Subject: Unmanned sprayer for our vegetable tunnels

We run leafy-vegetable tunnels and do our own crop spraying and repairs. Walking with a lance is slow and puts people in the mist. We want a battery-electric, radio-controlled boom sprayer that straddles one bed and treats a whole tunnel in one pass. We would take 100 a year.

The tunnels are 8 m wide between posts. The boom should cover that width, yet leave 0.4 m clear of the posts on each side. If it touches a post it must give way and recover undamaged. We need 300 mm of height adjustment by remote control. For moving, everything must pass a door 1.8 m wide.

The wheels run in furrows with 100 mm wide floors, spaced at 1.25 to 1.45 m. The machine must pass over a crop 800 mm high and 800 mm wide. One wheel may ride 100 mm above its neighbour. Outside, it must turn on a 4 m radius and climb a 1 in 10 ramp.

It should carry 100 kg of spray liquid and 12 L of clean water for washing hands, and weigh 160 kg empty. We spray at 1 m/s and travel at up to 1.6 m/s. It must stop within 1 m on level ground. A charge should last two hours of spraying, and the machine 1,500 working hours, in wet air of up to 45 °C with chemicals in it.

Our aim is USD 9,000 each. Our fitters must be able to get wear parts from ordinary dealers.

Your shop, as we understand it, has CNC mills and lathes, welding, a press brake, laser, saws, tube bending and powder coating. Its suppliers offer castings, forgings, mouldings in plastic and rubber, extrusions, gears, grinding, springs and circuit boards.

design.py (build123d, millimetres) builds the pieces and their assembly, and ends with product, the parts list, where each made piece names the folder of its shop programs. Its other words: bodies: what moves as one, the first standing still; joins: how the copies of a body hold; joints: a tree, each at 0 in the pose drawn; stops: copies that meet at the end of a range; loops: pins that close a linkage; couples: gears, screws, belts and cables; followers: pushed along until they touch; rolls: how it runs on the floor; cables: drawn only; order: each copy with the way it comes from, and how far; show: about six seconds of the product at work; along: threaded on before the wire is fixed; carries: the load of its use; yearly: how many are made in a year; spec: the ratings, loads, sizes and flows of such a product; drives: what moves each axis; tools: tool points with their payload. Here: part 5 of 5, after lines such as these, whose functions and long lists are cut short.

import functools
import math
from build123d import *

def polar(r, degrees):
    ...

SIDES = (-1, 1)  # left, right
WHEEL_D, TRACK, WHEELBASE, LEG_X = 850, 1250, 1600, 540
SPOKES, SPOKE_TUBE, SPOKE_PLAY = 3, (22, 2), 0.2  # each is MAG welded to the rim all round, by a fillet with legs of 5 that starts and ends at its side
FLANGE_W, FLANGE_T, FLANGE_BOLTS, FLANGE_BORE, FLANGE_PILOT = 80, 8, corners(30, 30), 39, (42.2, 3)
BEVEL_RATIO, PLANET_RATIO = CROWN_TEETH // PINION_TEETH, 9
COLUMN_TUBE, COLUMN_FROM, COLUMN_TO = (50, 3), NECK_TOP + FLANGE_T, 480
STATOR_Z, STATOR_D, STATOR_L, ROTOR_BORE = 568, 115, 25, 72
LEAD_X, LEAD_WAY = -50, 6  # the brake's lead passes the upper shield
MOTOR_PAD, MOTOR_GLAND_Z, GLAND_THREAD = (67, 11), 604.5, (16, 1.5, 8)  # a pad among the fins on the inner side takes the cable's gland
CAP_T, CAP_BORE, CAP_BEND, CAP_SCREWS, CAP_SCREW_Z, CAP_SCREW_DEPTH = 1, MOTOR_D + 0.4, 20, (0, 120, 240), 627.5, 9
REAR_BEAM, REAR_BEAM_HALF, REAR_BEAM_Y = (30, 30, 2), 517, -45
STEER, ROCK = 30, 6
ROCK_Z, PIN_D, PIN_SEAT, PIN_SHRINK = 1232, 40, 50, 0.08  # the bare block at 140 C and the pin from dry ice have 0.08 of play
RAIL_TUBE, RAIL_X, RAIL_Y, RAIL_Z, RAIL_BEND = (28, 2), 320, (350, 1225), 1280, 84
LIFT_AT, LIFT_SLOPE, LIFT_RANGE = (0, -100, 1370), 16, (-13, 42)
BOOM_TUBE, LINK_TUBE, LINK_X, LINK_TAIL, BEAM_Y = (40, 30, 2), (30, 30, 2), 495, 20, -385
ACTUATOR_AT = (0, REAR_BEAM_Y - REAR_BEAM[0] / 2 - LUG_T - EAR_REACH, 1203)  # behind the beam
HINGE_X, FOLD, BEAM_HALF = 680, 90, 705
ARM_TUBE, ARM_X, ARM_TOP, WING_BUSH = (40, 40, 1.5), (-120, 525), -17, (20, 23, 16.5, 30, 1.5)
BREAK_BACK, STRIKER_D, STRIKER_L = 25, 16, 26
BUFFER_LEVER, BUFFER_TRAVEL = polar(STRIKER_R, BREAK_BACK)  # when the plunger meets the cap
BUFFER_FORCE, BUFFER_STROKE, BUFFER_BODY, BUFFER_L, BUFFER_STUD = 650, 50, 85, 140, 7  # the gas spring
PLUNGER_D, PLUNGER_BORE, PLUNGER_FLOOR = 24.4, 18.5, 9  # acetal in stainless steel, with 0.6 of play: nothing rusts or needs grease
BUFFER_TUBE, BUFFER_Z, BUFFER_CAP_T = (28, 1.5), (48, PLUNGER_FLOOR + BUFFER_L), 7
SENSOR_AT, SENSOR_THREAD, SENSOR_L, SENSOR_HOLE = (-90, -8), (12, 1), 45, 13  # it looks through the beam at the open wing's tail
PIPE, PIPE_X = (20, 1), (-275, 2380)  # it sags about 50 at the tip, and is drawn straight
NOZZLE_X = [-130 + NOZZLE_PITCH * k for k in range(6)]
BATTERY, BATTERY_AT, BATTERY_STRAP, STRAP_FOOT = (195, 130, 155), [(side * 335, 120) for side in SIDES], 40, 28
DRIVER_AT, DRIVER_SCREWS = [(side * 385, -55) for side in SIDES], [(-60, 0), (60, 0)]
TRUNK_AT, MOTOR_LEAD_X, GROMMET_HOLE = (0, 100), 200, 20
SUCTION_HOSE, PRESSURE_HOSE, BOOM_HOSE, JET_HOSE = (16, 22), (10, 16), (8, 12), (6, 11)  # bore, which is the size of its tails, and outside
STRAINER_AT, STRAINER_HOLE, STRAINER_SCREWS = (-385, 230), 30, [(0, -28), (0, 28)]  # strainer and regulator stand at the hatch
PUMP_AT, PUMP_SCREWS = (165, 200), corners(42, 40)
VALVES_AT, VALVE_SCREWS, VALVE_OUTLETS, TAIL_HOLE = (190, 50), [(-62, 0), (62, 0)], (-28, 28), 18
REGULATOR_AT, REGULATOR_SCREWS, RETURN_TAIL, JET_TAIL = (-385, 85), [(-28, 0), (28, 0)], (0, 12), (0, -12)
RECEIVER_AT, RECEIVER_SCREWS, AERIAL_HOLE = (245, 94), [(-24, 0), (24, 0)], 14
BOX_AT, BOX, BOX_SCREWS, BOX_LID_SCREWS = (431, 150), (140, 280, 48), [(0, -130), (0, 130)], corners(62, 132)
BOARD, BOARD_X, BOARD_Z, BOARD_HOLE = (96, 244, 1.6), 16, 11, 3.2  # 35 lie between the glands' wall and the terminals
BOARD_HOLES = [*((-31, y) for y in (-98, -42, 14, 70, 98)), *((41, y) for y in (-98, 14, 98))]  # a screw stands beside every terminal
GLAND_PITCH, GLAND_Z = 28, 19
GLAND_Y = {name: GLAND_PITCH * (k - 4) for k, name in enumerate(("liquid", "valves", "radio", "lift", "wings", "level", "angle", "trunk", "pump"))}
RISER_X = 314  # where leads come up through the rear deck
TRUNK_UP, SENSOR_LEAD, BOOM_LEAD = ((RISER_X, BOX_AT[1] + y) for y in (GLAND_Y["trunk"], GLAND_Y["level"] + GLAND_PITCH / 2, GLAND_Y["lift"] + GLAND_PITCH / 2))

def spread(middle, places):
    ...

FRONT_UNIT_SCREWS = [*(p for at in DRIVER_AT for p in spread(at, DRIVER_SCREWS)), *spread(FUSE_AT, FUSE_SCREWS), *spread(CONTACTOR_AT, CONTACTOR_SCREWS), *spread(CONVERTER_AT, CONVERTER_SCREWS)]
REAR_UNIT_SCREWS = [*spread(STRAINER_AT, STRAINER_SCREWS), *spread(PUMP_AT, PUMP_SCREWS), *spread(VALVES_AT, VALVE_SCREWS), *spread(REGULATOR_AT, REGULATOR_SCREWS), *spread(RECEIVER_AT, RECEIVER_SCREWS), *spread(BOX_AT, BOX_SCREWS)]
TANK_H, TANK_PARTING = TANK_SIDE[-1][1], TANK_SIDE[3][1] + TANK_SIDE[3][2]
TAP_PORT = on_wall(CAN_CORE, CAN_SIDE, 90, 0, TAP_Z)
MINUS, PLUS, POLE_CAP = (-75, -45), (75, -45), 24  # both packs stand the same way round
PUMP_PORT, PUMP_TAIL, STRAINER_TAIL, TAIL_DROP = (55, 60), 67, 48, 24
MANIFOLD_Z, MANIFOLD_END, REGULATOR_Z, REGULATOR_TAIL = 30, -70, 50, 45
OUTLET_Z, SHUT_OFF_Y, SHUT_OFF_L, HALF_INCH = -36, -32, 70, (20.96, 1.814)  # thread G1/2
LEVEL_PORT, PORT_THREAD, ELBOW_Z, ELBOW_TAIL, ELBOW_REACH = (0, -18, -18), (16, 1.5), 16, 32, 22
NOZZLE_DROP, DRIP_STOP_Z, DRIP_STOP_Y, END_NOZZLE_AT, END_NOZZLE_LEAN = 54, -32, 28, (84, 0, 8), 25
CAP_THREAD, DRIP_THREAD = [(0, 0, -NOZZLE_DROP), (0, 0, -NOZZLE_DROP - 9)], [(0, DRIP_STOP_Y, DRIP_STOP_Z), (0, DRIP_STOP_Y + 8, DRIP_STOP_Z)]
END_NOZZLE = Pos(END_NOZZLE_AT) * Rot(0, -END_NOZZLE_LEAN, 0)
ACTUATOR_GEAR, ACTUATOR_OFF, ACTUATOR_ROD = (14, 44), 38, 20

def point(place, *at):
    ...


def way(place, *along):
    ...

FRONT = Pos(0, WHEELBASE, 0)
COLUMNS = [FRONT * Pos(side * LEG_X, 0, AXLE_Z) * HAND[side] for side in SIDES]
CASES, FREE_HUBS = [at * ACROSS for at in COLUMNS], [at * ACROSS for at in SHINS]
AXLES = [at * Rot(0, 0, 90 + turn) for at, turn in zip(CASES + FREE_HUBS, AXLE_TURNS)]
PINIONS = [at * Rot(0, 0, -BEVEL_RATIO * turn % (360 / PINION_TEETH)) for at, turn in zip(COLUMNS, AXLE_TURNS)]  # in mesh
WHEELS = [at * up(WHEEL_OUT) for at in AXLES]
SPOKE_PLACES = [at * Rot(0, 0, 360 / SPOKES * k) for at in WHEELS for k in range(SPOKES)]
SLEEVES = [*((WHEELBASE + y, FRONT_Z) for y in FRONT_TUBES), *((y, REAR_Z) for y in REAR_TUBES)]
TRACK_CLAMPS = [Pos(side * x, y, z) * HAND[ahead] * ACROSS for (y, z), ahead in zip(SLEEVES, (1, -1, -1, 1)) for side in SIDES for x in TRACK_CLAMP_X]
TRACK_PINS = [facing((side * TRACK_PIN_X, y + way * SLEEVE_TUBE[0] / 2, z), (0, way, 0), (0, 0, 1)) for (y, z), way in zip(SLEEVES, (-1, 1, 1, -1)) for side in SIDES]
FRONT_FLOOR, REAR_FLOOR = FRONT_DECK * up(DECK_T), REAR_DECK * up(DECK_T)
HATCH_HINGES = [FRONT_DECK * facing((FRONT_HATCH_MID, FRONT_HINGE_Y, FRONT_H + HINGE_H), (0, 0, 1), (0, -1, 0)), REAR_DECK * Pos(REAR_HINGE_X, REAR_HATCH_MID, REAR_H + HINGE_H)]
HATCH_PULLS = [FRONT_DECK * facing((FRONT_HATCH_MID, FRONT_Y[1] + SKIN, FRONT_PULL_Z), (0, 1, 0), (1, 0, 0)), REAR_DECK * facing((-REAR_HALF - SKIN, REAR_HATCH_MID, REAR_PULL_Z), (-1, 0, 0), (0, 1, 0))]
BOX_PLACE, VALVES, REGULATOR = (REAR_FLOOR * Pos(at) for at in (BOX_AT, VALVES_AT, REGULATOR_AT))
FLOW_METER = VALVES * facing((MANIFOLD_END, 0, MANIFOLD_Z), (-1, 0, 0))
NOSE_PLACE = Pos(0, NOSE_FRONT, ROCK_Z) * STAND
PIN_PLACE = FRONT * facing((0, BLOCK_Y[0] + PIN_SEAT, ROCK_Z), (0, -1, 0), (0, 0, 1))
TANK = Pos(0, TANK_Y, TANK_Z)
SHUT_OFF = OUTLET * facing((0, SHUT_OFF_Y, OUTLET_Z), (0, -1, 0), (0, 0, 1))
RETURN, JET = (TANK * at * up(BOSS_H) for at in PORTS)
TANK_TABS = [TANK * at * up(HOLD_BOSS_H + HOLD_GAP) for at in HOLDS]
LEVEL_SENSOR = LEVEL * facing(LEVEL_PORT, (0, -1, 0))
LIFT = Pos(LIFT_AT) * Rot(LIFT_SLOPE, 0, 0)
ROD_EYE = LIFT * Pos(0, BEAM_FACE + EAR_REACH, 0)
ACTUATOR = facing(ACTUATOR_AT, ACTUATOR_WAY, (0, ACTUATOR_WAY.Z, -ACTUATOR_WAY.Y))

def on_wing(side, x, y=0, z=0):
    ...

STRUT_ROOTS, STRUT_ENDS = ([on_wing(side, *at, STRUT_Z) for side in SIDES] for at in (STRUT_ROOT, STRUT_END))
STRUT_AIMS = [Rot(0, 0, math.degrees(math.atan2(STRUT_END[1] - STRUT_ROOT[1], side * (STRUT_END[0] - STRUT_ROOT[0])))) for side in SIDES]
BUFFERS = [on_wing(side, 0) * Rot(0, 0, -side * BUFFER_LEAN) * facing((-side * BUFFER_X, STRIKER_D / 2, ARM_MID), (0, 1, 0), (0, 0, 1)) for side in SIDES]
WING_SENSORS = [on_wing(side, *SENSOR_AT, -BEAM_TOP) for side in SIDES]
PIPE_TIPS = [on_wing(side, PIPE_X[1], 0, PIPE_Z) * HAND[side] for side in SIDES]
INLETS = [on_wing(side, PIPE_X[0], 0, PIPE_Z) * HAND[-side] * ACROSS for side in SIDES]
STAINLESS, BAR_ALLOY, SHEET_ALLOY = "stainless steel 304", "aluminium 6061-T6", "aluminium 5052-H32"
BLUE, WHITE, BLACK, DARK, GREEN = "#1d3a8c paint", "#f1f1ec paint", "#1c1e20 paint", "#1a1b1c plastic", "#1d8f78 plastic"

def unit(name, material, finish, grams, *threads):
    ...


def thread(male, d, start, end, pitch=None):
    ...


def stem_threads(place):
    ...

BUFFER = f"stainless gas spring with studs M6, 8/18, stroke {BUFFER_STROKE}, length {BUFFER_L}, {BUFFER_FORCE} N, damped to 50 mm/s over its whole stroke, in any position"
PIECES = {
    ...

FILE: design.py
    "Buffer tube": unit(BUFFER, STAINLESS, "stainless steel", 68, thread(True, 6, (0, 0, PLUNGER_FLOOR), (0, 0, PLUNGER_FLOOR - BUFFER_STUD))),

    "Buffer rod": unit(BUFFER, STAINLESS, "chrome", 42, thread(True, 6, (0, 0, BUFFER_Z[1]), (0, 0, BUFFER_Z[1] + BUFFER_STUD))),
    "Clamp half": unit("pipe clamp half DIN 3015-1, group 3, bore 20", "PP", "white plastic", 14),
    "Inlet valve": unit("mini ball valve with crimped end for 20 mm pipe and hose tail 8", "brass CW617N", "nickel", 95),
    "Nozzle body": unit("clip-on nozzle body for 20 mm pipe, with diaphragm seat", "PA6-GF30", DARK, 42, *stem_threads(Location())),
    "End nozzle": unit("boom-end nozzle body for 20 mm pipe, push-fit socket with locking clip, slanted, with diaphragm seat", "PA6-GF30", DARK, 66, *stem_threads(END_NOZZLE)),
    "Nozzle cap": unit("nozzle cap with flat-fan tip 110-015, 0.6 L/min at 3 bar, and tip strainer 100 mesh", "acetal (POM)", GREEN, 11, thread(False, 16, *CAP_THREAD)),
    "End nozzle cap": unit("nozzle cap with flat-fan tip 110-025, 1.0 L/min at 3 bar, and tip strainer 100 mesh", "acetal (POM)", "#7d5ba6 plastic", 11, thread(False, 16, *CAP_THREAD)),
    "Drip stop": unit("diaphragm drip stop, opens at 0.7 bar", "PA6-GF30", GREEN, 6, thread(False, 16, *DRIP_THREAD)),
}


# ================================================================ The product: bodies, joins and joints

NAMES = ("left", "right")
WHEEL_NAMES = [f"{name} {kind} wheel" for kind in ("driven", "free") for name in NAMES]


def one(name, k=0):
    return f"{name}-{k + 1}"


def of(k, *names, per=1):
    """The k-th set of so many copies, of each piece."""
    return [one(name, k * per + n) for name in names for n in range(per)]


def every(count, *names):
    return of(0, *names, per=count)


def joined(how, piece, *others):
    return [[piece, other, how] for other in others]


def brace(k, kind):
    return one(f"{NAMES[k].capitalize()} {kind} brace")


def nozzle_parts(k, n):
    """Body, cap and drip stop of the n-th nozzle of a wing; the last is the one at the tip."""
    count = len(NOZZLE_X)
    if n == count:
        return [one("End nozzle", k), one("End nozzle cap", k), one("Drip stop", 2 * count + k)]
    return of(count * k + n, "Nozzle body", "Nozzle cap", "Drip stop")


BODIES = {
    "frame": [],
    "pivot block": [*of(0, "Pivot block", "Rocking pin", "Cross screw", "Pivot seal", "Angle reader"), *every(2, "Rocking peg", "Pivot cup", "Angle reader screw"), *of(4, "End washer", "Lock washer", "End bolt")],
    "front axle": [
        *of(0, "Pivot plate", "Front deck", "Spindle", "Pivot shield", "Spindle nut", "Angle ring", "Fuse holder", "Contactor", "Converter"),
        *of(0, "Left fore brace", "Right fore brace", "Left aft brace", "Right aft brace"),
        *of(0, "Front hood", "Front hood left end", "Front hood right end", "Stop button", "Stop contacts", "Key switch", "Key contacts", "Charge socket", "Charge nut", "Hinge fixed leaf"),
        *every(2, "Sleeve", "Cable bush", "Stop post", "Pivot cone", "Front leg tie", "Column", "Battery", "Battery strap", "Battery pad", "Motor driver", "Hinge screw"),
        *every(2, "Gearcase", "Gearcase gasket", "Gearcase lid", "Output bearing outer", "Lid bearing outer", "Output seal", "Outer spacer", "Gearcase vent", "Grease nipple", "Neck O-ring"),
        *every(2, "Reducer case", "Reducer ring", "Lower shield", "Motor housing", "Upper shield", "Stator", "Windings", "Encoder reader", "Brake", "Motor cap", "Cap O-ring", "Motor gland", "Wave washer"),
        *every(3, "Deck grommet"), *every(6, "Spindle washer", "Spindle screw", "Brake screw", "Cap screw"), *every(8, "Gearcase screw", "Tie screw", "Track clamp", "Track screw"),
        *every(4, "Track pin", "Deck foot", "Front rib", "Battery stop", "Column flange", "Gearcase plug", "Pinion cup", "Motor bearing outer", "Encoder screw", "Clinch nut", "Strap screw", "Rivet nut", "Hood screw"),
        *every(16, "Flange screw"), *every(len(FRONT_UNIT_SCREWS), "Front deck screw"),
    ],
    "lift frame": [
        one("Boom beam"), *every(2, "Boom link", "Link plug", "Beam plug", "Boom ear", "Beam boss", "Hinge plate", "Wing pin", "Wing washer", "Wing nut", "Strut post", "Strut pin"),
        *every(2, "Wing stop", "Wing stop screw", "Buffer web", "Buffer sleeve", "Buffer cap", "Buffer rod", "Wing sensor"), *every(4, "Link bush"), *of(1, "Actuator pin", "Actuator washer", "Actuator nut"),
    ],
    "actuator case": [one("Actuator case")],
    "actuator rod": [one("Actuator rod")],
}
# Screws in tapped holes go in with medium threadlocker; the joint faces of motors and reducers, the tie screws and the gearcases' plugs get a sealant.
# Plastic fittings are spin welded or hot-gas welded to tank and can.
JOINS = [
    # Frame
    *joined("weld", one("Rail"), one("Rail", 1), one("Cradle strap", 1), one("Cradle strap", 2), *every(2, "Front post", "Upper diagonal"), *every(4, "Tank tab")[1::2]),
    *joined("weld", one("Rail", 1), one("Cradle strap"), *every(2, "Stay"), *every(4, "Tank tab")[::2]),
    *joined("weld", one("Cross beam"), one("Nose"), *every(2, "Front post")),
    *joined("weld", one("Nose"), one("Rock plate"), *every(2, "Upper diagonal", "Lower diagonal")),
    *joined("weld", one("Sleeve", 3), *every(2, "Rear post", "Stay", "Rear rib", "Deck bearer"), *of(3, "Deck foot", per=2)),
    *joined("weld", one("Sleeve", 2), *every(2, "Rear rib", "Deck bearer"), *of(2, "Deck foot", per=2)),
    *joined("weld", one("Rear beam"), *every(2, "Rear rib", "Deck bearer"), *every(4, "Boom cheek"), *of(0, "Actuator tab", "Rear deck")),
    *joined("weld", one("Actuator tab"), *every(2, "Frame ear")),
    *joined("weld", one("Rear deck"), *every(2, "Rear rib", "Deck bearer"), *of(1, "Deck foot", per=4)),
    *joined("glue", one("Side plate"), one("Name plate")),
    *joined("press", one("Nose"), *every(2, "Nose bush")),
    *joined("press", one("Rear beam"), *every(2, "Rear beam plug")),
    *joined("crimp", one("Rear deck"), *of(1, "Rivet nut", per=4)),
    # Pivot and front axle
    *joined("press", one("Pivot block"), one("Rocking pin"), one("Pivot seal"), *every(2, "Rocking peg", "Pivot cup")),
    *joined("glue", one("Spindle"), one("Angle ring")),
    *joined("press", one("Spindle"), *every(2, "Cable bush")),
    *joined("weld", one("Pivot plate"), one("Front deck"), *every(2, "Front rib", "Stop post")),
    *joined("weld", one("Front deck"), *every(4, "Front rib", "Deck foot", "Battery stop")),
    *joined("press", one("Front deck"), *every(4, "Clinch nut")), *joined("crimp", one("Front deck"), *every(4, "Rivet nut")),
    # Tank, can and housings
    *joined("weld", one("Tank"), *of(0, "Tank outlet", "Level port", "Sight tube", "Filler ring"), *every(2, "Port boss"), *every(4, "Screw boss")),
    *joined("rests", one("Tank"), *every(3, "Cradle strap")),
    *joined("rests", one("Water can"), one("Rear deck")),
    *joined("weld", one("Water can"), one("Port boss", 2), one("Can ring")),
    *joined("weld", one("Front hood"), one("Front hood left end"), one("Front hood right end")),
    *joined("weld", one("Rear hood"), *every(2, "Rear hood side")),
    ["Front hatch-1", "Hatch pull-1", "snap"], ["Rear hatch-1", "Hatch pull-2", "snap"],
    # Lift frame
    *joined("weld", one("Boom beam"), *every(2, "Boom link", "Boom ear", "Beam boss", "Hinge plate", "Buffer web")),
    *joined("press", one("Boom beam"), *every(2, "Beam plug")),
]
# The ground under the four wheels holds the rocking joint
# Steering has no drive of its own: the two driven wheels turn and hold it.
# The controller reads the boom's height from the actuator, and raises it above 10 degrees only while both wing sensors see an open wing.
# It lets the lift run for 24 s in any two minutes, to keep the lift's driver chip cool.
# A wing that is pushed back by more than 8 degrees while the machine sprays leaves its sensor, which stops the drives and shuts the valves.
JOINTS = [
    {"name": "rock", "type": "hinge", "on": "frame", "moves": "pivot block", "at": point(NOSE_PLACE), "axis": [0, 1, 0], "range": [-ROCK, ROCK], "holds_by": "load"},
    {"name": "steer", "type": "hinge", "on": "pivot block", "moves": "front axle", "at": point(FRONT, 0, 0, ROCK_Z), "axis": [0, 0, 1], "range": [-STEER, STEER]},
    {"name": "lift", "type": "hinge", "on": "frame", "moves": "lift frame", "at": list(LIFT_AT), "axis": [-1, 0, 0], "range": list(LIFT_RANGE)},
    {"name": "actuator swing", "type": "hinge", "on": "frame", "moves": "actuator case", "at": list(ACTUATOR_AT), "axis": [-1, 0, 0]},
    {"name": "actuator stroke", "type": "slide", "on": "actuator case", "moves": "actuator rod", "at": point(ROD_EYE), "axis": way(ACTUATOR, 0, 0, 1)},
]
LOOPS = [{"between": ["actuator rod", "lift frame"], "at": point(ROD_EYE), "axis": [1, 0, 0]}]
STOPS = [
    *({"joint": "rock", "at": side * ROCK, "between": [one("Rocking peg", k), "Rock plate-1"]} for k, side in enumerate(SIDES)),
    *({"joint": "steer", "at": -side * STEER, "between": [one("Stop post", k), "Nose-1"]} for k, side in enumerate(SIDES)),
]
COUPLES, FOLLOWERS = [], []

# The actuator's 1500 N act on a lever of 111 to 167 mm; each wheel has 4.3 N m x 36 x 0.88, and its driver's limit.
DRIVES = [{"joint": "lift", "by": ["Actuator case-1", "Actuator rod-1"], "rated": 165, "peak": 165, "speed": 2.1, "brake": True}]

for k, wheel in enumerate(WHEEL_NAMES):
    shaft = of(k, "Output shaft", "Seal sleeve", "Crown wheel", "Crown key", "Output bearing inner", "Lid bearing inner") if k < 2 else [*of(k - 2, "Stub axle", "Hub spacer", "Axle washer", "Axle nut"), *of(k - 2, "Hub bearing inner", per=2)]
    BODIES[wheel] = [*of(k, "Rim", "Wheel hub", "Wheel web", "Tyre", "Wheel key", "End washer", "Lock washer", "End bolt"), *of(k, "Spoke", per=SPOKES), *shaft]
    JOINS += [[spoke, other, "weld"] for spoke in of(k, "Spoke", per=SPOKES) for other in of(k, "Rim", "Wheel hub", "Wheel web")]
    JOINS += joined("overmould", one("Tyre", k), one("Rim", k))
    JOINTS.append({"name": wheel, "type": "hinge", "on": "front axle" if k < 2 else "frame", "moves": wheel, "at": point(WHEELS[k]), "axis": [-1, 0, 0]})

for k, (side, name) in enumerate(zip(SIDES, NAMES)):
    upright_shaft, rotor, wing, tube, piston, buffer = (f"{name} {part}" for part in ("upright shaft", "rotor", "wing", "gas spring", "gas spring rod", "buffer"))
    level_tubes = [brace(k, "fore"), brace(k, "aft"), one("Thigh", k), brace(k, "rear")]
    nozzles = [nozzle_parts(k, n) for n in range(len(NOZZLE_X) + 1)]
    BODIES[upright_shaft] = [*of(k, "Bevel pinion", "Inner spacer", "Pinion circlip", "Coupling", "Coupling screw", "Upright shaft", "Reducer carrier"), *of(k, "Pinion cone", per=2), *of(k, "Shaft key", per=3)]
    BODIES[rotor] = [*of(k, "Rotor", "Rotor hub", "Rotor key", "Motor shaft", "Encoder ring", "Brake disc", "Reducer sun"), *of(k, "Motor key", "Motor bearing inner", per=2)]
    BODIES[wing] = [
        *of(k, "Wing arm", "Arm boss", "Striker", "Strut tab", "Spray pipe", "Inlet valve"),
        *of(k, "Wing bush", "Arm plug", "Clamp plate", per=2), *of(k, "Clamp half", "Clamp washer", "Clamp screw", per=4), *of(2 + k, "Strut post", "Strut pin"), *sum(nozzles, []),
    ]
    BODIES[tube], BODIES[piston], BODIES[buffer] = of(k, "Gas spring tube"), of(k, "Gas spring rod"), of(k, "Plunger", "Buffer tube")
    BODIES[("front hatch", "rear hatch")[k]] = [one(("Front hatch", "Rear hatch")[k]), *of(k, "Hinge moving leaf", "Hatch pull"), *of(k, "Hatch screw", per=2)]
    JOINS += [
        *joined("weld", one("Keel", k), *of(k, "Front post", "Rear post"), *every(3, "Cradle strap")),
        *joined("press", one("Keel", k), *of(k, "Keel plug", per=2)),
        *joined("weld", one("Side plate", k), *every(2, "Cradle strap")),
        *joined("weld", one("Lower diagonal", k), one("Front post", k)),
        *joined("weld", one("Cheek web", k), *of(k, "Boom cheek", per=2)),
        *joined("weld", one("Cheek cap", k), *of(k, "Boom cheek", per=2)),
        *(join for n, leg in enumerate(level_tubes) for join in joined("clamp", one("Sleeve", n), leg, *of(2 * n + k, "Track clamp", per=2))),
        *([one("Sleeve", n), one("Track pin", 2 * n + k), "snap"] for n in range(len(SLEEVES))),
        *joined("weld", one("Sleeve", k), *every(4, "Front rib"), *of(k, "Deck foot", per=2)),
        *joined("weld", one("Shin", k), *of(k, "Hub tube", "Thigh"), brace(k, "rear")),
        *joined("weld", one("Rear leg tie", k), one("Thigh", k), brace(k, "rear")),
        *joined("press", one("Hub tube", k), *of(k, "Dust cap", "Hub seal"), *of(k, "Hub bearing outer", per=2)),
        *joined("weld", one("Column", k), *of(k, "Column flange", per=2), brace(k, "fore"), brace(k, "aft")),
        *joined("weld", one("Front leg tie", k), brace(k, "fore"), brace(k, "aft")),
        *joined("press", one("Gearcase", k), *of(k, "Output bearing outer", "Output seal")),
        *joined("glue", one("Motor housing", k), one("Stator", k)),
        *joined("glue", one("Rotor hub", k), one("Rotor", k)),
        *joined("glue", one("Motor shaft", k), one("Encoder ring", k)),
        *joined("glue", one("Battery strap", k), one("Battery pad", k)),
        *joined("press", one("Upper shield", k), one("Motor bearing outer", 2 * k + 1)),
        *joined("press", one("Motor shaft", k), one("Rotor hub", k), *of(k, "Motor bearing inner", per=2)),
        *joined("press", one("Boom link", k), one("Link plug", k), *of(k, "Link bush", per=2)),
        *joined("weld", one("Hinge plate", k), *of(k, "Beam boss", "Strut post", "Buffer web")),
        *joined("weld", one("Wing arm", k), *of(k, "Arm boss", "Strut tab", "Striker"), *of(k, "Clamp plate", per=2)),
        *joined("weld", one("Buffer sleeve", k), *of(k, "Buffer web", "Buffer cap")),
        *joined("weld", one("Strut tab", k), one("Strut post", 2 + k)),
        *joined("press", one("Wing arm", k), *of(k, "Arm plug", per=2)),
        *joined("press", one("Arm boss", k), *of(k, "Wing bush", per=2)),
        *joined("crimp", one("Spray pipe", k), one("Inlet valve", k)),
        *joined("clamp", one("Spray pipe", k), *of(k, "Clamp half", per=4), *(parts[0] for parts in nozzles)),
    ]
    normal = way(LIFT, 0, 0, side)
    JOINTS += [
        {"name": upright_shaft, "type": "hinge", "on": "front axle", "moves": upright_shaft, "at": point(COLUMNS[k], 0, 0, COLUMN_FROM), "axis": [0, 0, 1]},
        {"name": rotor, "type": "hinge", "on": "front axle", "moves": rotor, "at": point(COLUMNS[k], 0, 0, STATOR_Z), "axis": [0, 0, 1]},
        {"name": f"{name} fold", "type": "hinge", "on": "lift frame", "moves": wing, "at": point(on_wing(side, 0, 0, ARM_TOP)), "axis": normal, "range": [-BREAK_BACK, FOLD], "holds_by": of(k, "Striker", "Plunger")},
        {"name": buffer, "type": "slide", "on": "lift frame", "moves": buffer, "at": point(BUFFERS[k], 0, 0, BUFFER_Z[0]), "axis": way(BUFFERS[k], 0, 0, -1), "range": [-BUFFER_TRAVEL, 0]},
        {"name": f"{tube} swing", "type": "hinge", "on": "lift frame", "moves": tube, "at": point(STRUT_ROOTS[k]), "axis": normal},
        {"name": f"{tube} stroke", "type": "slide", "on": tube, "moves": piston, "at": point(STRUT_ENDS[k]), "axis": way(STRUT_ENDS[k] * STRUT_AIMS[k], 1, 0, 0)},
        {"name": ("front hatch", "rear hatch")[k], "type": "hinge", "on": ("front axle", "frame")[k], "moves": ("front hatch", "rear hatch")[k], "at": point(HATCH_HINGES[k]), "axis": way(HATCH_HINGES[k], 0, 1, 0), "range": [0, 180], "holds_by": of(k, "Hinge fixed leaf", "Hinge moving leaf")},
    ]
    LOOPS.append({"between": [piston, wing], "at": point(STRUT_ENDS[k]), "axis": normal})
    STOPS += [
        {"joint": f"{name} fold", "at": FOLD, "between": of(k, "Wing arm", "Wing stop")},
        {"joint": f"{name} fold", "at": -BREAK_BACK, "between": of(k, "Striker", "Plunger")},
        {"joint": buffer, "at": -BUFFER_TRAVEL, "between": of(k, "Plunger", "Buffer cap")},
        {"joint": buffer, "at": 0, "between": of(k, "Buffer tube", "Buffer rod")},
        {"joint": ("front hatch", "rear hatch")[k], "at": 0, "between": [one(("Front hatch", "Rear hatch")[k]), one(("Front hood", "Rear hood")[k])]},
        {"joint": ("front hatch", "rear hatch")[k], "at": 180, "between": of(k, "Hinge moving leaf", "Hinge fixed leaf")},
    ]
    FOLLOWERS.append({"joint": buffer, "between": of(k, "Plunger", "Striker"), "toward": 1})
    COUPLES += [
        {"follows": upright_shaft, "drive": WHEEL_NAMES[k], "ratio": side * BEVEL_RATIO, "between": of(k, "Bevel pinion", "Crown wheel")},
        {"follows": rotor, "drive": upright_shaft, "ratio": PLANET_RATIO, "between": of(k, "Reducer sun", "Reducer carrier"), "unit": True},
    ]
    DRIVES.append({"joint": WHEEL_NAMES[k], "by": of(k, "Stator", "Rotor"), "rated": 135, "peak": 200, "speed": 216, "brake": True})


# ================================================================ The product: order of assembly

HERE = Location()
X, Y, Z = Vector(1, 0, 0), Vector(0, 1, 0), Vector(0, 0, 1)


def put(copies, along=None, travel=0, place=HERE):
    """One step; the way that the copies come from is given in the place's frame."""
    copies = [copies] if isinstance(copies, str) else list(copies)
    return {"put": copies, **({"from": way(place, *Vector(along).normalized()), "travel": travel} if travel else {})}


def group(name, steps, along, travel, place=HERE):
    return [{"group": name, "steps": steps}, put(f"@{name}", along, travel, place)]


def rings(name, k):
    return of(k, f"{name} outer", f"{name} inner")


def end_steps(k, at):
    return [put(one(name, k), Z, travel, at) for name, travel in (("End washer", 20), ("Lock washer", 20), ("End bolt", 35))]


def wheel_steps(k):
    at = WHEELS[k]
    weldment = [
        put(one("Rim", k)),
        *({"put": [one("Spoke", n)], "path": [way(SPOKE_PLACES[n], -10, 0, 0), way(at, 0, 0, 40)]} for n in range(SPOKES * k, SPOKES * (k + 1))),
        put(one("Wheel hub", k), Z, 50, at), put(one("Wheel web", k), -Z, 30, at),
        {"put": [one("Tyre", k)], "in_place": "poured"},
    ]
    return [put(one("Wheel key", k), X, 15, at), *group(WHEEL_NAMES[k], weldment, Z, 70, at), *end_steps(k, at)]


def leg_steps(k, name, steps, sleeves):
    """The band clamps go onto the sleeves' ends, and are tightened once the leg is set and pinned."""
    out, clamps = SIDES[k] * X, [4 * n + 2 * k + c for c in range(2) for n in sleeves]
    return [
        *(put(one("Track clamp", n), out, 50) for n in clamps), *group(f"{NAMES[k]} {name} leg", steps, out, 250),
        *(put(one("Track pin", 2 * n + k), Z, 55, TRACK_PINS[2 * n + k]) for n in sleeves), *(put(one("Track screw", n), X, 50, TRACK_CLAMPS[n]) for n in clamps),
    ]


def rear_leg_steps(k):
    hub, out = FREE_HUBS[k], SIDES[k] * X
    leg = [
        put(one("Hub tube", k)), put(one("Shin", k), Z, 30), put(one("Thigh", k), Z, 100), put(brace(k, "rear"), Y, 40), put(one("Rear leg tie", k), -out, 290),
        put(rings("Hub bearing", 2 * k + 1), Z, 30, hub), put(one("Hub spacer", k), -Z, 130, hub), put(rings("Hub bearing", 2 * k), -Z, 60, hub),
        put(one("Hub seal", k), Z, 20, hub), put(one("Stub axle", k), Z, 140, hub), put(one("Axle washer", k), -Z, 40, hub), put(one("Axle nut", k), -Z, 40, hub), put(one("Dust cap", k), -Z, 20, hub),
    ]
    return leg_steps(k, "rear", leg, (2, 3))


def gearcase_steps(k):
    case, column, axle, keys = CASES[k], PINIONS[k], AXLES[k], of(k, "Shaft key", per=3)
    output = [put(one("Output shaft", k)), put(one("Crown key", k), X, 15, axle), put(one("Crown wheel", k), Z, 130, axle), put(rings("Lid bearing", k), -Z, 25, axle)]
    pinion = [
        put(one("Bevel pinion", k)), put(of(2 * k, "Pinion cup", "Pinion cone"), Z, 80), put(of(k, "Inner spacer", "Outer spacer"), Z, 70), put(of(2 * k + 1, "Pinion cup", "Pinion cone"), Z, 55),
        {"put": [one("Pinion circlip", k)], "in_place": "opened"}, put(keys[0], X, 15, column), put(one("Coupling", k), Z, 40), put(one("Coupling screw", k), -X, 15, column),
    ]
    shaft = [put(one("Upright shaft", k)), put(keys[1:], X, 15, column)]
    return [
        put(one("Gearcase", k)), put(rings("Output bearing", k), -Z, 85, case), put(one("Output seal", k), Z, 20, case),
        *group(f"{NAMES[k]} output", output, -Z, 150, case), put(one("Seal sleeve", k), Z, 80, case),
        put(one("Gearcase gasket", k), -Z, 30, case), put(one("Gearcase lid", k), -Z, 35, case), put(of(k, "Gearcase screw", per=4), -Z, 30, case),
        *group(f"{NAMES[k]} pinion", pinion, Z, 70), *group(f"{NAMES[k]} shaft", shaft, Z, 40),
        put([*of(k, "Gearcase plug", per=2), *of(k, "Gearcase vent", "Grease nipple")], -Z, 20, case), put(one("Neck O-ring", k), Z, 430),  # the grease goes in before the vent
    ]


def motor_steps(k):
    column = COLUMNS[k]
    rotor = [put(one("Motor shaft", k)), put(one("Rotor key", k), X, 15, column), put(one("Rotor hub", k), Z, 110), put(one("Rotor", k), Z, 105), put(one("Encoder ring", k), Z, 70), put(rings("Motor bearing", 2 * k + 1), Z, 55)]
    shield = [put(one("Upper shield", k)), put(one("Encoder reader", k), -Z, 20), put(of(k, "Encoder screw", per=2), -Z, 40)]
    return [
        put(one("Lower shield", k)), put(one("Wave washer", k), Z, 20), put(rings("Motor bearing", 2 * k), Z, 20), put(one("Motor housing", k), Z, 20), put(of(k, "Stator", "Windings"), Z, 75),
        *group(f"{NAMES[k]} rotor set", rotor, Z, 110), *group(f"{NAMES[k]} shield", shield, Z, 75),
        put(of(k, "Motor key", per=2), X, 15, column), put(of(k, "Brake", "Brake disc"), Z, 35), put(of(k, "Brake screw", per=3), Z, 60),
        put(one("Motor gland", k), -X, 15, column), {"put": [one("Cap O-ring", k)], "in_place": "opened"},
    ]


def front_leg_steps(k):
    out, column, screws = SIDES[k] * X, COLUMNS[k], of(k, "Flange screw", per=8)
    flange_steps = lambda four, along: [{"put": [screw], "path": [way(HERE, *along * 25), way(column, 2 * x, 0, 0)]} for screw, (x, _) in zip(four, FLANGE_BOLTS)]
    leg = [
        put(one("Column", k)), put(one("Column flange", 2 * k), -Z, 20), put(one("Column flange", 2 * k + 1), Z, 20),
        put(brace(k, "fore"), Y, 40), put(brace(k, "aft"), -Y, 40), put(one("Front leg tie", k), -out, 290),
        *group(f"{NAMES[k]} gearcase", gearcase_steps(k), -Z, 430), *flange_steps(screws[:4], Z),
        put(of(k, "Reducer case", "Reducer ring", "Reducer carrier", "Reducer sun"), Z, 40), *flange_steps(screws[4:], -Z),
        *group(f"{NAMES[k]} motor", motor_steps(k), Z, 35), put(of(k, "Tie screw", per=4), Z, 140),
        put(one("Motor cap", k), Z, 70),
        *(put(screw, polar(1, a) + (0,), 15, column) for screw, a in zip(of(k, "Cap screw", per=3), CAP_SCREWS)),
    ]
    return leg_steps(k, "front", leg, (0, 1))


def lip_steps(k):
    """The rivet nuts in a deck's two lips, set after coating."""
    return [put(of(2 * k + n, "Rivet nut", per=2), side * X, 15) for n, side in enumerate(SIDES)]


def hood_steps(k, name, shell):
    hinge, pull = HATCH_HINGES[k], HATCH_PULLS[k]
    hatch = [put(one(f"{name} hatch")), put(one("Hatch pull", k), Z, 25, pull), put(of(k, "Hinge fixed leaf", "Hinge moving leaf"), Z, 15, hinge), put(of(k, "Hatch screw", per=2), -Z, 15, hinge)]
    hood = [*shell, *group(f"{name.lower()} hatch set", hatch, (-1, 0, 1), 30, hinge), put(of(k, "Hinge screw", per=2), -Z, 15, hinge)]
    return [*group(f"{name.lower()} housing", hood, Z, 230), *(put(of(2 * k + n, "Hood screw", per=2), side * X, 20) for n, side in enumerate(SIDES))]


def wing_steps(k):
    out, halves = SIDES[k] * X, of(k, "Clamp half", per=4)
    nozzles = [nozzle_parts(k, n) for n in range(len(NOZZLE_X) + 1)]
    pipe = [put(one("Spray pipe", k)), *(put(parts[0], out, PIPE_X[1] - x + 30) for parts, x in zip(nozzles, [*NOZZLE_X, PIPE_X[1]])), put(one("Inlet valve", k), -out, 30)]
    for some, stem in ((nozzles[:-1], LIFT), (nozzles[-1:], PIPE_TIPS[k] * END_NOZZLE)):
        pipe += [put([parts[1] for parts in some], -Z, 20, stem), put([parts[2] for parts in some], Y, 20, stem)]
    wing = [
        put(one("Wing arm", k)), put(one("Arm boss", k), Z, 50, LIFT), put(one("Strut tab", k), Y, 20, LIFT), put(one("Strut post", 2 + k), Z, 20, LIFT), put(of(k, "Clamp plate", per=2), -Z, 20, LIFT),
        put(one("Striker", k), Y, 20, LIFT), put(one("Wing bush", 2 * k), Z, 25, LIFT), put(one("Wing bush", 2 * k + 1), -Z, 25, LIFT),
        put(one("Arm plug", 2 * k), -out, 20), put(one("Arm plug", 2 * k + 1), out, 20), put(one("Wing pin", k), -Z, 105, LIFT),
    ]
    return [
        *group(f"{NAMES[k]} wing set", wing, -Z, 70, LIFT), put(one("Wing washer", k), Z, 30, LIFT), put(one("Wing nut", k), Z, 30, LIFT),
        put(halves[::2], -Z, 20, LIFT), *group(f"{NAMES[k]} pipe", pipe, -Z, 40, LIFT), put(halves[1::2], -Z, 20, LIFT), put(of(k, "Clamp washer", per=4), -Z, 10, LIFT), put(of(k, "Clamp screw", per=4), -Z, 55, LIFT),
        put(of(k, "Gas spring tube", "Gas spring rod"), Y, 50, LIFT), put(one("Strut pin", k), -Z, 40, LIFT), put(one("Strut pin", 2 + k), Z, 40, LIFT),  # a strap between its eyes holds the spring short until it is pinned
    ]


def buffer_steps(k):
    """The gas spring is screwed into its plunger, and by that into the cap."""
    at = BUFFERS[k]
    return group(f"{NAMES[k]} buffer set", [put(of(k, "Buffer tube", "Buffer rod")), put(one("Plunger", k), -Z, 110, at)], -Z, 120, at)


def paired(name, travel, first=0, inward=False):
    """A left and a right copy, each from its own side."""
    return [put(one(name, first + k), (-side if inward else side) * X, travel) for k, side in enumerate(SIDES)]


FRAME_STEPS = [
    put(every(2, "Keel")), put(every(2, "Front post", "Rear post"), Z, 20), put(every(3, "Cradle strap"), Z, 20),
    put(one("Cross beam"), Y, 50), put(one("Nose"), Y, 60), put(one("Rock plate"), Y, 30), put(one("Sleeve", 3), Z, 30), *paired("Rear rib", 90), put(one("Sleeve", 2), X, 680),
    put(every(2, "Stay"), Y, 20), put(one("Rail"), Z, 40), put(one("Rail", 1), Z, 40), *paired("Side plate", 20), put([*of(1, "Deck foot", per=4), *every(2, "Deck bearer")], Z, 20),
    put(every(2, "Upper diagonal"), Z, 80), put(every(2, "Lower diagonal"), -Z, 130), *(put(one("Tank tab", n), -Z, 20, at) for n, at in enumerate(TANK_TABS)),
    put(one("Rear beam"), -Y, 20), put(every(4, "Boom cheek"), -Y, 30), put(every(2, "Cheek web"), -Y, 20), put(every(2, "Cheek cap"), Z, 20), put(one("Actuator tab"), -Y, 20), put(every(2, "Frame ear"), -Y, 20),
    put(one("Rear deck"), Z, 40), *lip_steps(1),
    put(one("Name plate"), -X, 20), *paired("Rear beam plug", 20), put(every(4, "Keel plug")[::2], -Y, 15), put(every(4, "Keel plug")[1::2], Y, 20), put(one("Nose bush"), Y, 35), put(one("Nose bush", 1), -Y, 35),
]
BLOCK_STEPS = [
    put(one("Pivot block")), put(one("Rocking pin"), -Y, 60), put(every(2, "Rocking peg"), -Y, 45),  # into the hot block
    put(one("Cross screw"), -Z, 25), put(of(0, "Pivot cup", "Pivot cone"), -Z, 40), put(one("Pivot seal"), -Z, 20), put(of(1, "Pivot cup", "Pivot cone"), Z, 30),  # once it is cold; the cones are packed with grease
]
AXLE_STEPS = [
    put(one("Sleeve")), *paired("Front rib", 265), *paired("Front rib", 90, 2), put(one("Sleeve", 1), X, 680), put(every(4, "Deck foot"), Z, 20), put(one("Pivot plate"), Z, 20), put(every(2, "Stop post"), Z, 20),
    *group("front tray", [put(one("Front deck")), put(every(4, "Battery stop"), Z, 30), put(every(4, "Clinch nut"), -Z, 10)], Z, 80), *lip_steps(0),
    put(one("Spindle"), Z, 20), put(every(6, "Spindle washer"), -Z, 10), put(every(6, "Spindle screw"), -Z, 30), *group("block", BLOCK_STEPS, Z, 115),
    put(one("Pivot shield"), Z, 30), put(one("Spindle nut"), Z, 30), put(one("Angle ring"), Z, 20), put(one("Angle reader"), Z, 30), put(every(2, "Angle reader screw"), Z, 40),
    put([*every(2, "Battery", "Motor driver"), *of(0, "Fuse holder", "Contactor", "Converter")], Z, 40), *group("battery straps", [put(every(2, "Battery strap")), put(every(2, "Battery pad"), -Z, 20)], Z, 175), put(every(4, "Strap screw"), Z, 20),
    put(every(len(FRONT_UNIT_SCREWS), "Front deck screw"), -Z, 20), put(every(3, "Deck grommet"), Z, 10), put(one("Cable bush"), -Z, 30), put(one("Cable bush", 1), Z, 30),
]
DECK_STEPS = [
    *group("valve set", [put(one("Section valves")), put(one("Flow meter"), -X, 20), put(one("Pressure sensor"), Z, 60)], Z, 40),
    *group("regulator set", [put(one("Regulator")), put(one("Gauge"), -X, 20)], Z, 40),
    put(of(0, "Strainer", "Pump", "Receiver", "Controller box"), Z, 70), put(every(len(REAR_UNIT_SCREWS), "Rear deck screw"), -Z, 20), put(of(1, "Deck grommet", per=3), Z, 10),
    put(one("Controller board"), Z, 50), put(every(len(BOARD_HOLES), "Board screw"), Z, 50), put(one("Controller lid"), Z, 20), put(every(4, "Controller lid screw"), Z, 25),
]
TANK_STEPS = [
    put(one("Tank")), put(of(0, "Tank outlet", "Level port"), -Z, 20), put(one("Drain valve"), -Z, 20), put(one("Level sensor"), -Y, 20), put(one("Sight tube"), Y, 70),
    put(every(2, "Port boss"), Z, 15, JET), *(put(one("Screw boss", n), Z, 15, at) for n, at in enumerate(TANK_TABS)),
    put(one("Filler ring"), Z, 25), put(one("Filler basket"), Z, 120), put(of(0, "Tank lid", "Breather"), Z, 30),
]
CAN_STEPS = [put(one("Water can")), put(one("Port boss", 2), Z, 15, TAP_PORT), put(one("Can ring"), Z, 25), put(one("Can cap"), Z, 30)]
FITTING_STEPS = [
    *(put(one("Tank screw", n), Z, 15, at) for n, at in enumerate(TANK_TABS)), put(one("Shut-off valve"), -Y, 20), put(of(0, "Return elbow", "Stirring jet"), Z, 25, JET), put(one("Tap"), Z, 15, TAP_PORT),
]
LIFT_STEPS = [
    put(one("Boom beam")), put(every(2, "Boom link", "Boom ear"), Y, 20, LIFT), put(every(2, "Beam boss"), Z, 45, LIFT), put(every(2, "Hinge plate"), Z, 20, LIFT), put(every(2, "Strut post"), Z, 30, LIFT),
    *(put(one(name, k), Z, 40, at) for k, at in enumerate(BUFFERS) for name in ("Buffer web", "Buffer sleeve", "Buffer cap")),
    *buffer_steps(0), *buffer_steps(1), put(every(2, "Wing stop"), -Z, 20, LIFT), put(every(2, "Wing stop screw"), Z, 30, LIFT), put(every(2, "Wing sensor"), Z, 50, LIFT),
    put(every(2, "Link plug"), Y, 20, LIFT), *paired("Beam plug", 20), *(put(one("Link bush", 2 * k + n), end * side * X, 15) for k, side in enumerate(SIDES) for n, end in enumerate(SIDES)),
]
FRONT_SHELL = [put(one("Front hood")), put(one("Front hood left end"), -X, 20), put(one("Front hood right end"), X, 20), put(of(0, "Stop button", "Key switch", "Charge socket"), X, 40), put(of(0, "Stop contacts", "Key contacts", "Charge nut"), -X, 40)]
REAR_SHELL = [put(one("Rear hood")), put(one("Rear hood side"), Y, 20), put(one("Rear hood side", 1), -Y, 20)]
ORDER = [
    *FRAME_STEPS, *DECK_STEPS, *group("axle set", AXLE_STEPS, Y, 320), *end_steps(4, PIN_PLACE),
    *rear_leg_steps(0), *rear_leg_steps(1), *front_leg_steps(0), *front_leg_steps(1), *(step for k in range(4) for step in wheel_steps(k)),
    *group("tank set", TANK_STEPS, Z, 230), *group("can set", CAN_STEPS, Z, 380), *FITTING_STEPS,
    *group("lift set", LIFT_STEPS, -Y, 70, LIFT), *paired("Link head washer", 15), *paired("Link pin", 70), *paired("Link washer", 25, inward=True), *paired("Link nut", 25, inward=True),
    put(of(0, "Actuator case", "Actuator rod"), -X, 50, ACTUATOR), put(every(2, "Actuator pin"), X, 50), put(every(2, "Actuator washer"), -X, 20), put(every(2, "Actuator nut"), -X, 20),
    *wing_steps(0), *wing_steps(1), *hood_steps(0, "Front", FRONT_SHELL), *hood_steps(1, "Rear", REAR_SHELL),
]


# ================================================================ The product: cables and hoses


def lead(d, finish, *stations, bend=3.2):
    """A cable along straight runs with round bends, of so many diameters' radius; a body's name holds for the points after it."""
    points = []
    for station in stations:
        if isinstance(station, str):
            body = station
        else:
            points.append((body, Vector(station)))
    runs = [b - a for (_, a), (_, b) in zip(points, points[1:])]
    cuts = [0, *(bend * d * math.tan(math.radians(a.get_angle(b)) / 2) for a, b in zip(runs, runs[1:])), 0]
    through = []
    for (first, a), (second, b), run, before, after in zip(points, points[1:], runs, cuts, cuts[1:]):
        along, room = run.normalized(), min(1, run.length / (before + after or 1))
        ends = [(first, a + along * before * room), (second, b - along * after * room)]
        through += [[body, [round(v, 2) for v in at], [round(v, 4) for v in along]] for body, at in ends[: 1 + (run.length - before - after > 1)]]
    if run.length - before - after <= 1:
        through[-1:] = [[second, [round(v, 2) for v in b], through[-1][2]]]
    return {"d": d, "finish": finish, "through": through}


def fore(*points):
    """Points over the front deck."""
    return [point(FRONT_FLOOR, *p) for p in points]


def aft(*points):
    """Points over the rear deck."""
    return [point(REAR_FLOOR, *p) for p in points]


def to_board(gland, shift=0):
    """Through one of the controller's glands to the terminal behind it."""
    y = BOX_AT[1] + GLAND_Y[gland] + shift
    return aft((RISER_X + 20, y, GLAND_Z), (BOX_AT[0] + BOARD_X - BOARD[0] / 2 + 1, y, GLAND_Z))


def to_driver(side, terminal, high):
    """Down into a socket on top of a motor driver; the sockets count outward."""
    x, y = side * (DRIVER_AT[1][0] + terminal), DRIVER_AT[1][1] + 22
    return fore((x, y, high), (x, y, 52))


RED, PLAIN, GREY, HOSE, PALE = "#b3261e rubber", "black rubber", "grey rubber", "#22262a rubber", "#cdd0a4 rubber"
POLE = BATTERY[2] + 10


def from_pole(k, pole, heading, run):
    """Out of the cap on one pole of the left (0) or right (1) battery, and so far on."""
    return fore(*((x, y, POLE) for x, y in spread(spread(BATTERY_AT[k], [pole])[0], [polar(POLE_CAP / 2 + r, heading) for r in (0, run)])))


def motor_leads(k):
    """One round cable seals in the gland, and parts inside the motor. It dips, so that water drips off and the leg can slide out."""
    side, parting = SIDES[k], (-48, 0, MOTOR_GLAND_Z)
    inside = lambda *points: [point(COLUMNS[k], *p) for p in points]
    hanging = inside(parting, (-130, 0, MOTOR_GLAND_Z), (-230, 0, MOTOR_GLAND_Z - 25), (MOTOR_LEAD_X - LEG_X, 0, MOTOR_GLAND_Z))
    return [
        lead(10, PLAIN, "front axle", *hanging, *fore((side * MOTOR_LEAD_X, 0, 160)), *to_driver(side, 14, 160)),
        lead(3.5, GREY, "front axle", *inside((34, 14, 609), (34, 36, 609), (-26, 36, 609), parting)),
        lead(3, PLAIN, "front axle", *inside((-40, 17, 658), (-54, 17, 658), (LEAD_X, 0, 648), (LEAD_X, 0, MOTOR_GLAND_Z))),
    ]


def wing_lead(k):
    """From a wing's sensor along its link, slack past the pivot, and under the rear beam and the deck to the controller."""
    side, (x, y) = SIDES[k], BOOM_LEAD
    on_link = [point(LIFT, side * (LINK_X + u), v, w) for u, v, w in ((30, BEAM_Y + 40, 50), (-22, BEAM_Y + 70, 26), (-22, BEAM_Y + 110, 0), (-22, -110, 0), (-30, -45, -5))]
    riser = (x + side * 2.3, y + 4)
    under = [(side * 445, -125, 1290), (side * 445, -95, 1215), (side * 400, REAR_BEAM_Y, 1215), (riser[0] + side * 25, REAR_BEAM_Y, 1215), (riser[0] + side * 8, -15, 1182), (riser[0] + side * 8, y + 4, 1182), (*riser, 1215)]
    top = [point(WING_SENSORS[k], 0, 0, SENSOR_L + rise) for rise in (0, 20)]
    return lead(4, GREY, "lift frame", *top, *on_link, "frame", *under, *aft((*riser, GLAND_Z)), *to_board("wings", -side * 2.3))


def along_keel(shift):
    """From the nose, down before the cross beam, and back along the right keel."""
    return [(shift, WHEELBASE - 200, ROCK_Z + 31), (shift, WHEELBASE - 290, ROCK_Z + 31), (44 + shift, RAIL_Y[1] + 45, ROCK_Z + 31), (44 + shift, RAIL_Y[1] + 45, 1152), (150 + shift, 1130, 1152)]

def boom_hose(k, *loop):
    """From a section valve, in a loop that leaves room for lifting and folding, to a wing's inlet."""
    outlet, inlet = point(VALVES, VALVE_OUTLETS[k], 0, -TAIL_DROP), INLETS[k]
    stations = [("frame", outlet, (0, 0, -1)), *loop, (f"{NAMES[k]} wing", point(inlet, 0, 0, 58), way(inlet, 0, 0, -1))]
    return {"d": BOOM_HOSE[1], "finish": PALE, "through": [[body, list(at), [round(v, 4) for v in Vector(along).normalized()]] for body, at, along in stations]}


def tail(place, *at):
    """The end of a hose tail on a unit that stands on the rear deck."""
    return point(REAR_FLOOR * Pos(place), *at)


# Supply rails
#   51.2 V, 30 Ah, 60 A: two batteries in series, strip fuse, contactor; 10 mm2 leads to the two motor drivers, 25 A each at the wheel's peak.
#     Braking charges the packs, through the contactor's return diode if it has opened; a driver that sees 65 V lets its brake fall in.
#   56.8 V, 10 A: from an outside charger through the charging socket and the 15 A blade fuse; it stops under the packs' own 58.4 V, so they still take braking current.
#   51.2 V, 1 A: from the 2 A blade fuse through key switch and stop button, in series, to the contactor's coil; opening either parts the packs from the drivers.
#   24 V, 1.7 A, the run loop: from the converter's fused 3 A output through the second contacts of key switch and stop button to each driver's safe-torque-off input,
#     which alone feeds its brake. Opening either blocks both bridges and lets both brakes fall in, even while overrunning wheels keep the bus alive: 0.6 m from 1.6 m/s.
#     A core of the CAN lead and of the trunk takes the loop on to the board, J1.5, which then stops pump and lift and shuts the valves.
#   24 V, 12 A: converter, fed behind the contactor; trunk cable (2 x 2.5 mm2, the CAN pair and the run loop) through the spindle to the controller board, J1, which takes 4 mm2.
#   5 V, 0.5 A: the board's own regulator, for the sensors and the receiver.
# Consumers
#   Each wheel motor (15 A rated), its brake (24 V, 0.8 A) and its encoder: its driver, by one 10 mm cable of 3 x 1.5 mm2, a brake pair and screened signal pairs.
#   Drivers: CAN, 4 mm lead from driver to driver and on to the trunk.
#   Pump (6.3 A): board J4, MOSFET, 10 A fuse. Section valves (0.33 A each): board J5, MOSFETs, 2 A fuse. Lift actuator (1.5 A) and its potentiometer: board J8, bridge and input.
#   Steering angle: board J2, beside the trunk. Tank level: J3. Pressure and flow: J6. Radio receiver: J7. Wing sensors (24 V): J10, 0.2 A self-resetting fuse.
# Each hose has a clip on its tail, leads are tied to deck, nose, keel and links, and those to the front hood part at a plug; clips, ties and plugs are not drawn
CABLES = [
    # Batteries in series: the left one's minus goes to the right one's plus; the feed leaves the left plus, and every return ends on the right minus
    lead(8, PLAIN, "front axle", *from_pole(0, MINUS, 90, 38), *from_pole(1, PLUS, 90, 38)[::-1]),
    lead(8, RED, "front axle", *from_pole(0, PLUS, -45, 42), *fore((-222, 37, 37), (-170, 80, 37), (-170, 116, 37))),
    lead(8, RED, "front axle", *fore((-154, 170, 37), (-125, 170, 37), (-95, 170, 69), (-63, 170, 69))),
    lead(8, RED, "front axle", *fore((-22, 152, 69), (-22, 122, 69), (-70, 90, 69), (-180, -33, 95)), *to_driver(-1, -32, 95)),
    lead(8, RED, "front axle", *fore((-7, 170, 69), (50, 170, 69), (90, 60, 60), (180, -33, 95)), *to_driver(1, -32, 95)),
    lead(8, PLAIN, "front axle", *from_pole(1, MINUS, -90, 28), *to_driver(1, -18, POLE - 30)),
    lead(8, PLAIN, "front axle", *from_pole(1, MINUS, 210, 20), *fore((200, 48, POLE + 10), (-300, 48, POLE + 10)), *to_driver(-1, -18, POLE - 30)),
    lead(4, RED, "front axle", *fore((-18, 188, 73), (-18, 205, 73), (153, 205, 73), (153, 158, 73), (153, 158, 46))),
    lead(4, PLAIN, "front axle", *from_pole(1, MINUS, 160, 35), *fore((153, 146, 110), (153, 146, 46))),
    lead(3, RED, "front axle", *fore((-191, 178, 20), (-191, 235, 20), (455, 235, 60), (455, 18, 133), (478, 18, 133))),
    lead(3, RED, "front axle", *fore((478, 2, 133), (460, 2, 133), (460, -52, 133), (478, -52, 133))),
    lead(3, RED, "front axle", *fore((478, -68, 133), (450, -68, 133), (450, 228, 50), (-31, 228, 24), (-31, 203, 24))),
    lead(3, PLAIN, "front axle", *fore((-39, 203, 24), (-39, 218, 30), (120, 218, 62), (130, 134, 62), (153, 134, 62), (153, 134, 46))),
    lead(4, RED, "front axle", *fore((-199, 178, 20), (-199, 244, 20), (468, 244, 60), (468, 85, 133), (495, 85, 133))),
    lead(4, PLAIN, "front axle", *from_pole(1, MINUS, 0, 18), *fore((315, 56, POLE), (440, 56, POLE), (468, 75, 133), (495, 75, 133))),
    # Run loop: converter, second contacts of key switch and stop button, right driver, left driver
    lead(3, RED, "front axle", *fore((156, 115, 46), (156, 115, 60), (215, 115, 60), (215, 200, 60), (443, 200, 75), (443, 18, 145), (478, 18, 145))),
    lead(3, RED, "front axle", *fore((478, 2, 145), (460, 2, 145), (460, -52, 145), (478, -52, 145))),
    lead(3, RED, "front axle", *fore((478, -68, 145), (415, -68, 145)), *to_driver(1, 30, 110)),
    lead(3, RED, "front axle", *to_driver(1, 2, 72)[::-1], *fore((387, 11, 72), (220, 21, 114), (130, 88, 134), (-130, 88, 134), (-220, 21, 114), (-387, 11, 72)), *to_driver(-1, 2, 72)),
    *motor_leads(0), *motor_leads(1),
    lead(4, GREY, "front axle", *to_driver(-1, -7, 80)[::-1], *fore((-378, 5, 80), (-220, 15, 120), (-130, 82, 140), (130, 82, 140), (220, 15, 120), (378, 5, 80)), *to_driver(1, -7, 80)),
    lead(4, GREY, "front axle", *to_driver(1, 37, 135)[::-1], *fore((220, 35, 135), (153, 122, 100), (153, 122, 46))),
    lead(9, PLAIN, "front axle", *fore((153, 106, 46), (153, 106, 85), (*TRUNK_AT, 85), (*TRUNK_AT, -65), (0, 0, -65), (0, 0, 160)), "pivot block", *fore((0, -65, 160)), "frame", *fore((0, -135, 100)), *along_keel(0), (150, TRUNK_UP[1], 1152), (*TRUNK_UP, 1152), *aft((*TRUNK_UP, GLAND_Z)), to_board("trunk")[1]),
    lead(4, GREY, "pivot block", *fore((10, -61, 108), (10, -85, 112)), "frame", *fore((10, -125, 106)), *along_keel(10), (160, 330, 1152), (160, 290, 1163), (160, SENSOR_LEAD[1] + 3, 1163), (RISER_X, SENSOR_LEAD[1] + 3, 1163), *aft((RISER_X, SENSOR_LEAD[1] + 3, GLAND_Z)), *to_board("angle")),
    lead(4, GREY, "frame", point(LEVEL_SENSOR, 0, 0, 48), point(LEVEL_SENSOR, 0, 0, 100), (135, 560, 1143), (135, SENSOR_LEAD[1] - 3, 1143), (RISER_X, SENSOR_LEAD[1] - 3, 1143), *aft((RISER_X, SENSOR_LEAD[1] - 3, GLAND_Z)), *to_board("level")),
    lead(7, PLAIN, "frame", *aft((207, 175, 60), (235, 175, 60), (260, 215, 25), (285, 262, GLAND_Z)), *to_board("pump")),
    *(lead(4, PLAIN, "frame", *aft((VALVES_AT[0] + x, VALVES_AT[1], 92), (VALVES_AT[0] + x, VALVES_AT[1], 120 - side * 4), (305, 66 - side * 2.3, 120 - side * 4), (312, 66 - side * 2.3, GLAND_Z)), *to_board("valves", -side * 2.3)) for side, x in zip(SIDES, VALVE_OUTLETS)),
    lead(4, GREY, "frame", *aft((*VALVES_AT, 94), (*VALVES_AT, 110), (215, 30, 110), (305, 40.3, 110), (312, 40.3, GLAND_Z)), *to_board("liquid", 2.3)),
    lead(4, GREY, "frame", *aft((97, 50, 46), (97, 50, 75), (135, 24, 75), (305, 24, 75), (312, 35.7, GLAND_Z)), *to_board("liquid", -2.3)),
    lead(4, GREY, "frame", tail(RECEIVER_AT, 18, 0, GLAND_Z), *to_board("radio")),
    lead(6, PLAIN, "actuator case", point(ACTUATOR, -ACTUATOR_OFF, 0, 3), point(ACTUATOR, -ACTUATOR_OFF, 0, -30), "frame", (60, 40, 1120), (RISER_X, BOOM_LEAD[1] - 3.5, 1150), *aft((RISER_X, BOOM_LEAD[1] - 3.5, GLAND_Z)), *to_board("lift")),
    wing_lead(0), wing_lead(1),
    # Liquid: tank, shut-off valve, strainer, pump, regulator; from there through the flow meter to the section valves, to the stirring jet, and freely back to the tank
    lead(SUCTION_HOSE[1], HOSE, "frame", point(SHUT_OFF, 0, 0, SHUT_OFF_L), (0, 400, 1139), (-130, 345, 1120), (*STRAINER_AT, 1120), tail(STRAINER_AT, 0, 0, -TAIL_DROP)),
    lead(SUCTION_HOSE[1], HOSE, "frame", tail(STRAINER_AT, STRAINER_TAIL, 0, PUMP_PORT[1]), *aft((-300, 230, 60), (-250, 277, 60), (0, 277, 60), (50, 255, 60)), tail(PUMP_AT, -PUMP_TAIL, *PUMP_PORT)),
    lead(PRESSURE_HOSE[1], HOSE, "frame", tail(PUMP_AT, PUMP_TAIL, *PUMP_PORT), *aft((284, 255, 60), (284, -15, 55), (REGULATOR_AT[0], -15, REGULATOR_Z)), tail(REGULATOR_AT, 0, -REGULATOR_TAIL, REGULATOR_Z)),
    lead(PRESSURE_HOSE[1], HOSE, "frame", tail(REGULATOR_AT, REGULATOR_TAIL, 0, REGULATOR_Z), *aft((-305, 85, 50), (-250, 18, 40), (-10, 18, 30), (45, 50, 30)), point(FLOW_METER, 0, 0, 58)),
    lead(PRESSURE_HOSE[1], HOSE, "frame", tail(REGULATOR_AT, *RETURN_TAIL, -TAIL_DROP), (-385, 97, 1170), (-345, 250, 1170), (-330, 345, 1170), (-240, 350, 1219), point(RETURN, -ELBOW_TAIL, 0, ELBOW_Z)),
    lead(JET_HOSE[1], HOSE, "frame", tail(REGULATOR_AT, *JET_TAIL, -TAIL_DROP), (-385, 73, 1180), (-285, 73, 1180), (-285, 322, 1180), (-215, 322, 1219), (-108, 322, 1219), (-80, 350, 1219), point(JET, -ELBOW_TAIL, 0, ELBOW_Z)),
    boom_hose(0, ("frame", (135, 20, 900), (-0.1, -0.2, -1)), ("frame", (20, -120, 480), (-0.7, -0.7, 0)), ("lift frame", (-130, -330, 900), (-0.15, -0.2, 1)), ("lift frame", (-215, -430, 1140), (-0.5, -0.2, 0.8))),
    boom_hose(1, ("frame", (215, 0, 950), (0.05, -0.3, -1)), ("frame", (230, -340, 450), (0.1, -1, -0.1)), ("lift frame", (240, -460, 850), (0, 0, 1)), ("lift frame", (255, -452, 1120), (0.2, 0, 1))),
]

product = {
    "name": "Greenhouse boom sprayer",
    "yearly": 100,
    "pieces": PIECES,
    "bodies": BODIES,
    "joins": JOINS,
    "joints": JOINTS,
    "stops": STOPS,
    "loops": LOOPS,
    "couples": COUPLES,
    "followers": FOLLOWERS,
    "drives": DRIVES,
    "rolls": {"along": [0, 1, 0], "wheels": [[wheel, one("Tyre", k)] for k, wheel in enumerate(WHEEL_NAMES)]},
    "tools": [{"on": "Tank-1", "at": point(TANK, 0, 0, TANK_H / 2), "payload_kg": 100}],
    "carries": [{"on": ["Tank-1"], "newtons": 1000}],
    "cables": CABLES,
    "order": ORDER,
    "show": [
        {"move": {"roll": 1200, "lift": 12, "steer": 0, "left fold": 0, "right fold": 0}, "seconds": 1.6},
        {"move": {"roll": 1800, "lift": 40, "steer": 22, "left fold": 0, "right fold": 0}, "seconds": 1.2},
        {"move": {"roll": 1800, "lift": 0, "steer": 0, "left fold": FOLD, "right fold": FOLD}, "seconds": 1.4},
        {"move": {"roll": 0, "lift": 0, "steer": 0, "left fold": 0, "right fold": 0}, "seconds": 1.8},
    ],
    "spec": {
        "grams": 160000,
        "volts": 51.2,
        "flows": [
            {"of": "water", "bar": 0, "in": point(TANK, 0, 0, TANK_H / 2), "out": point(SHUT_OFF, 0, 0, SHUT_OFF_L - 3), "bore": 10},
            {"of": "water", "bar": 0, "in": point(RETURN, 3 - ELBOW_TAIL, 0, ELBOW_Z), "out": point(TANK, 0, 0, TANK_H / 2), "bore": 7},
            *({"of": "water", "bar": 3, "in": point(inlet, 0, 0, 55), "out": point(tip * END_NOZZLE, 0, 0, -NOZZLE_DROP - 17), "bore": 4} for inlet, tip in zip(INLETS, PIPE_TIPS)),
        ],
    },
}
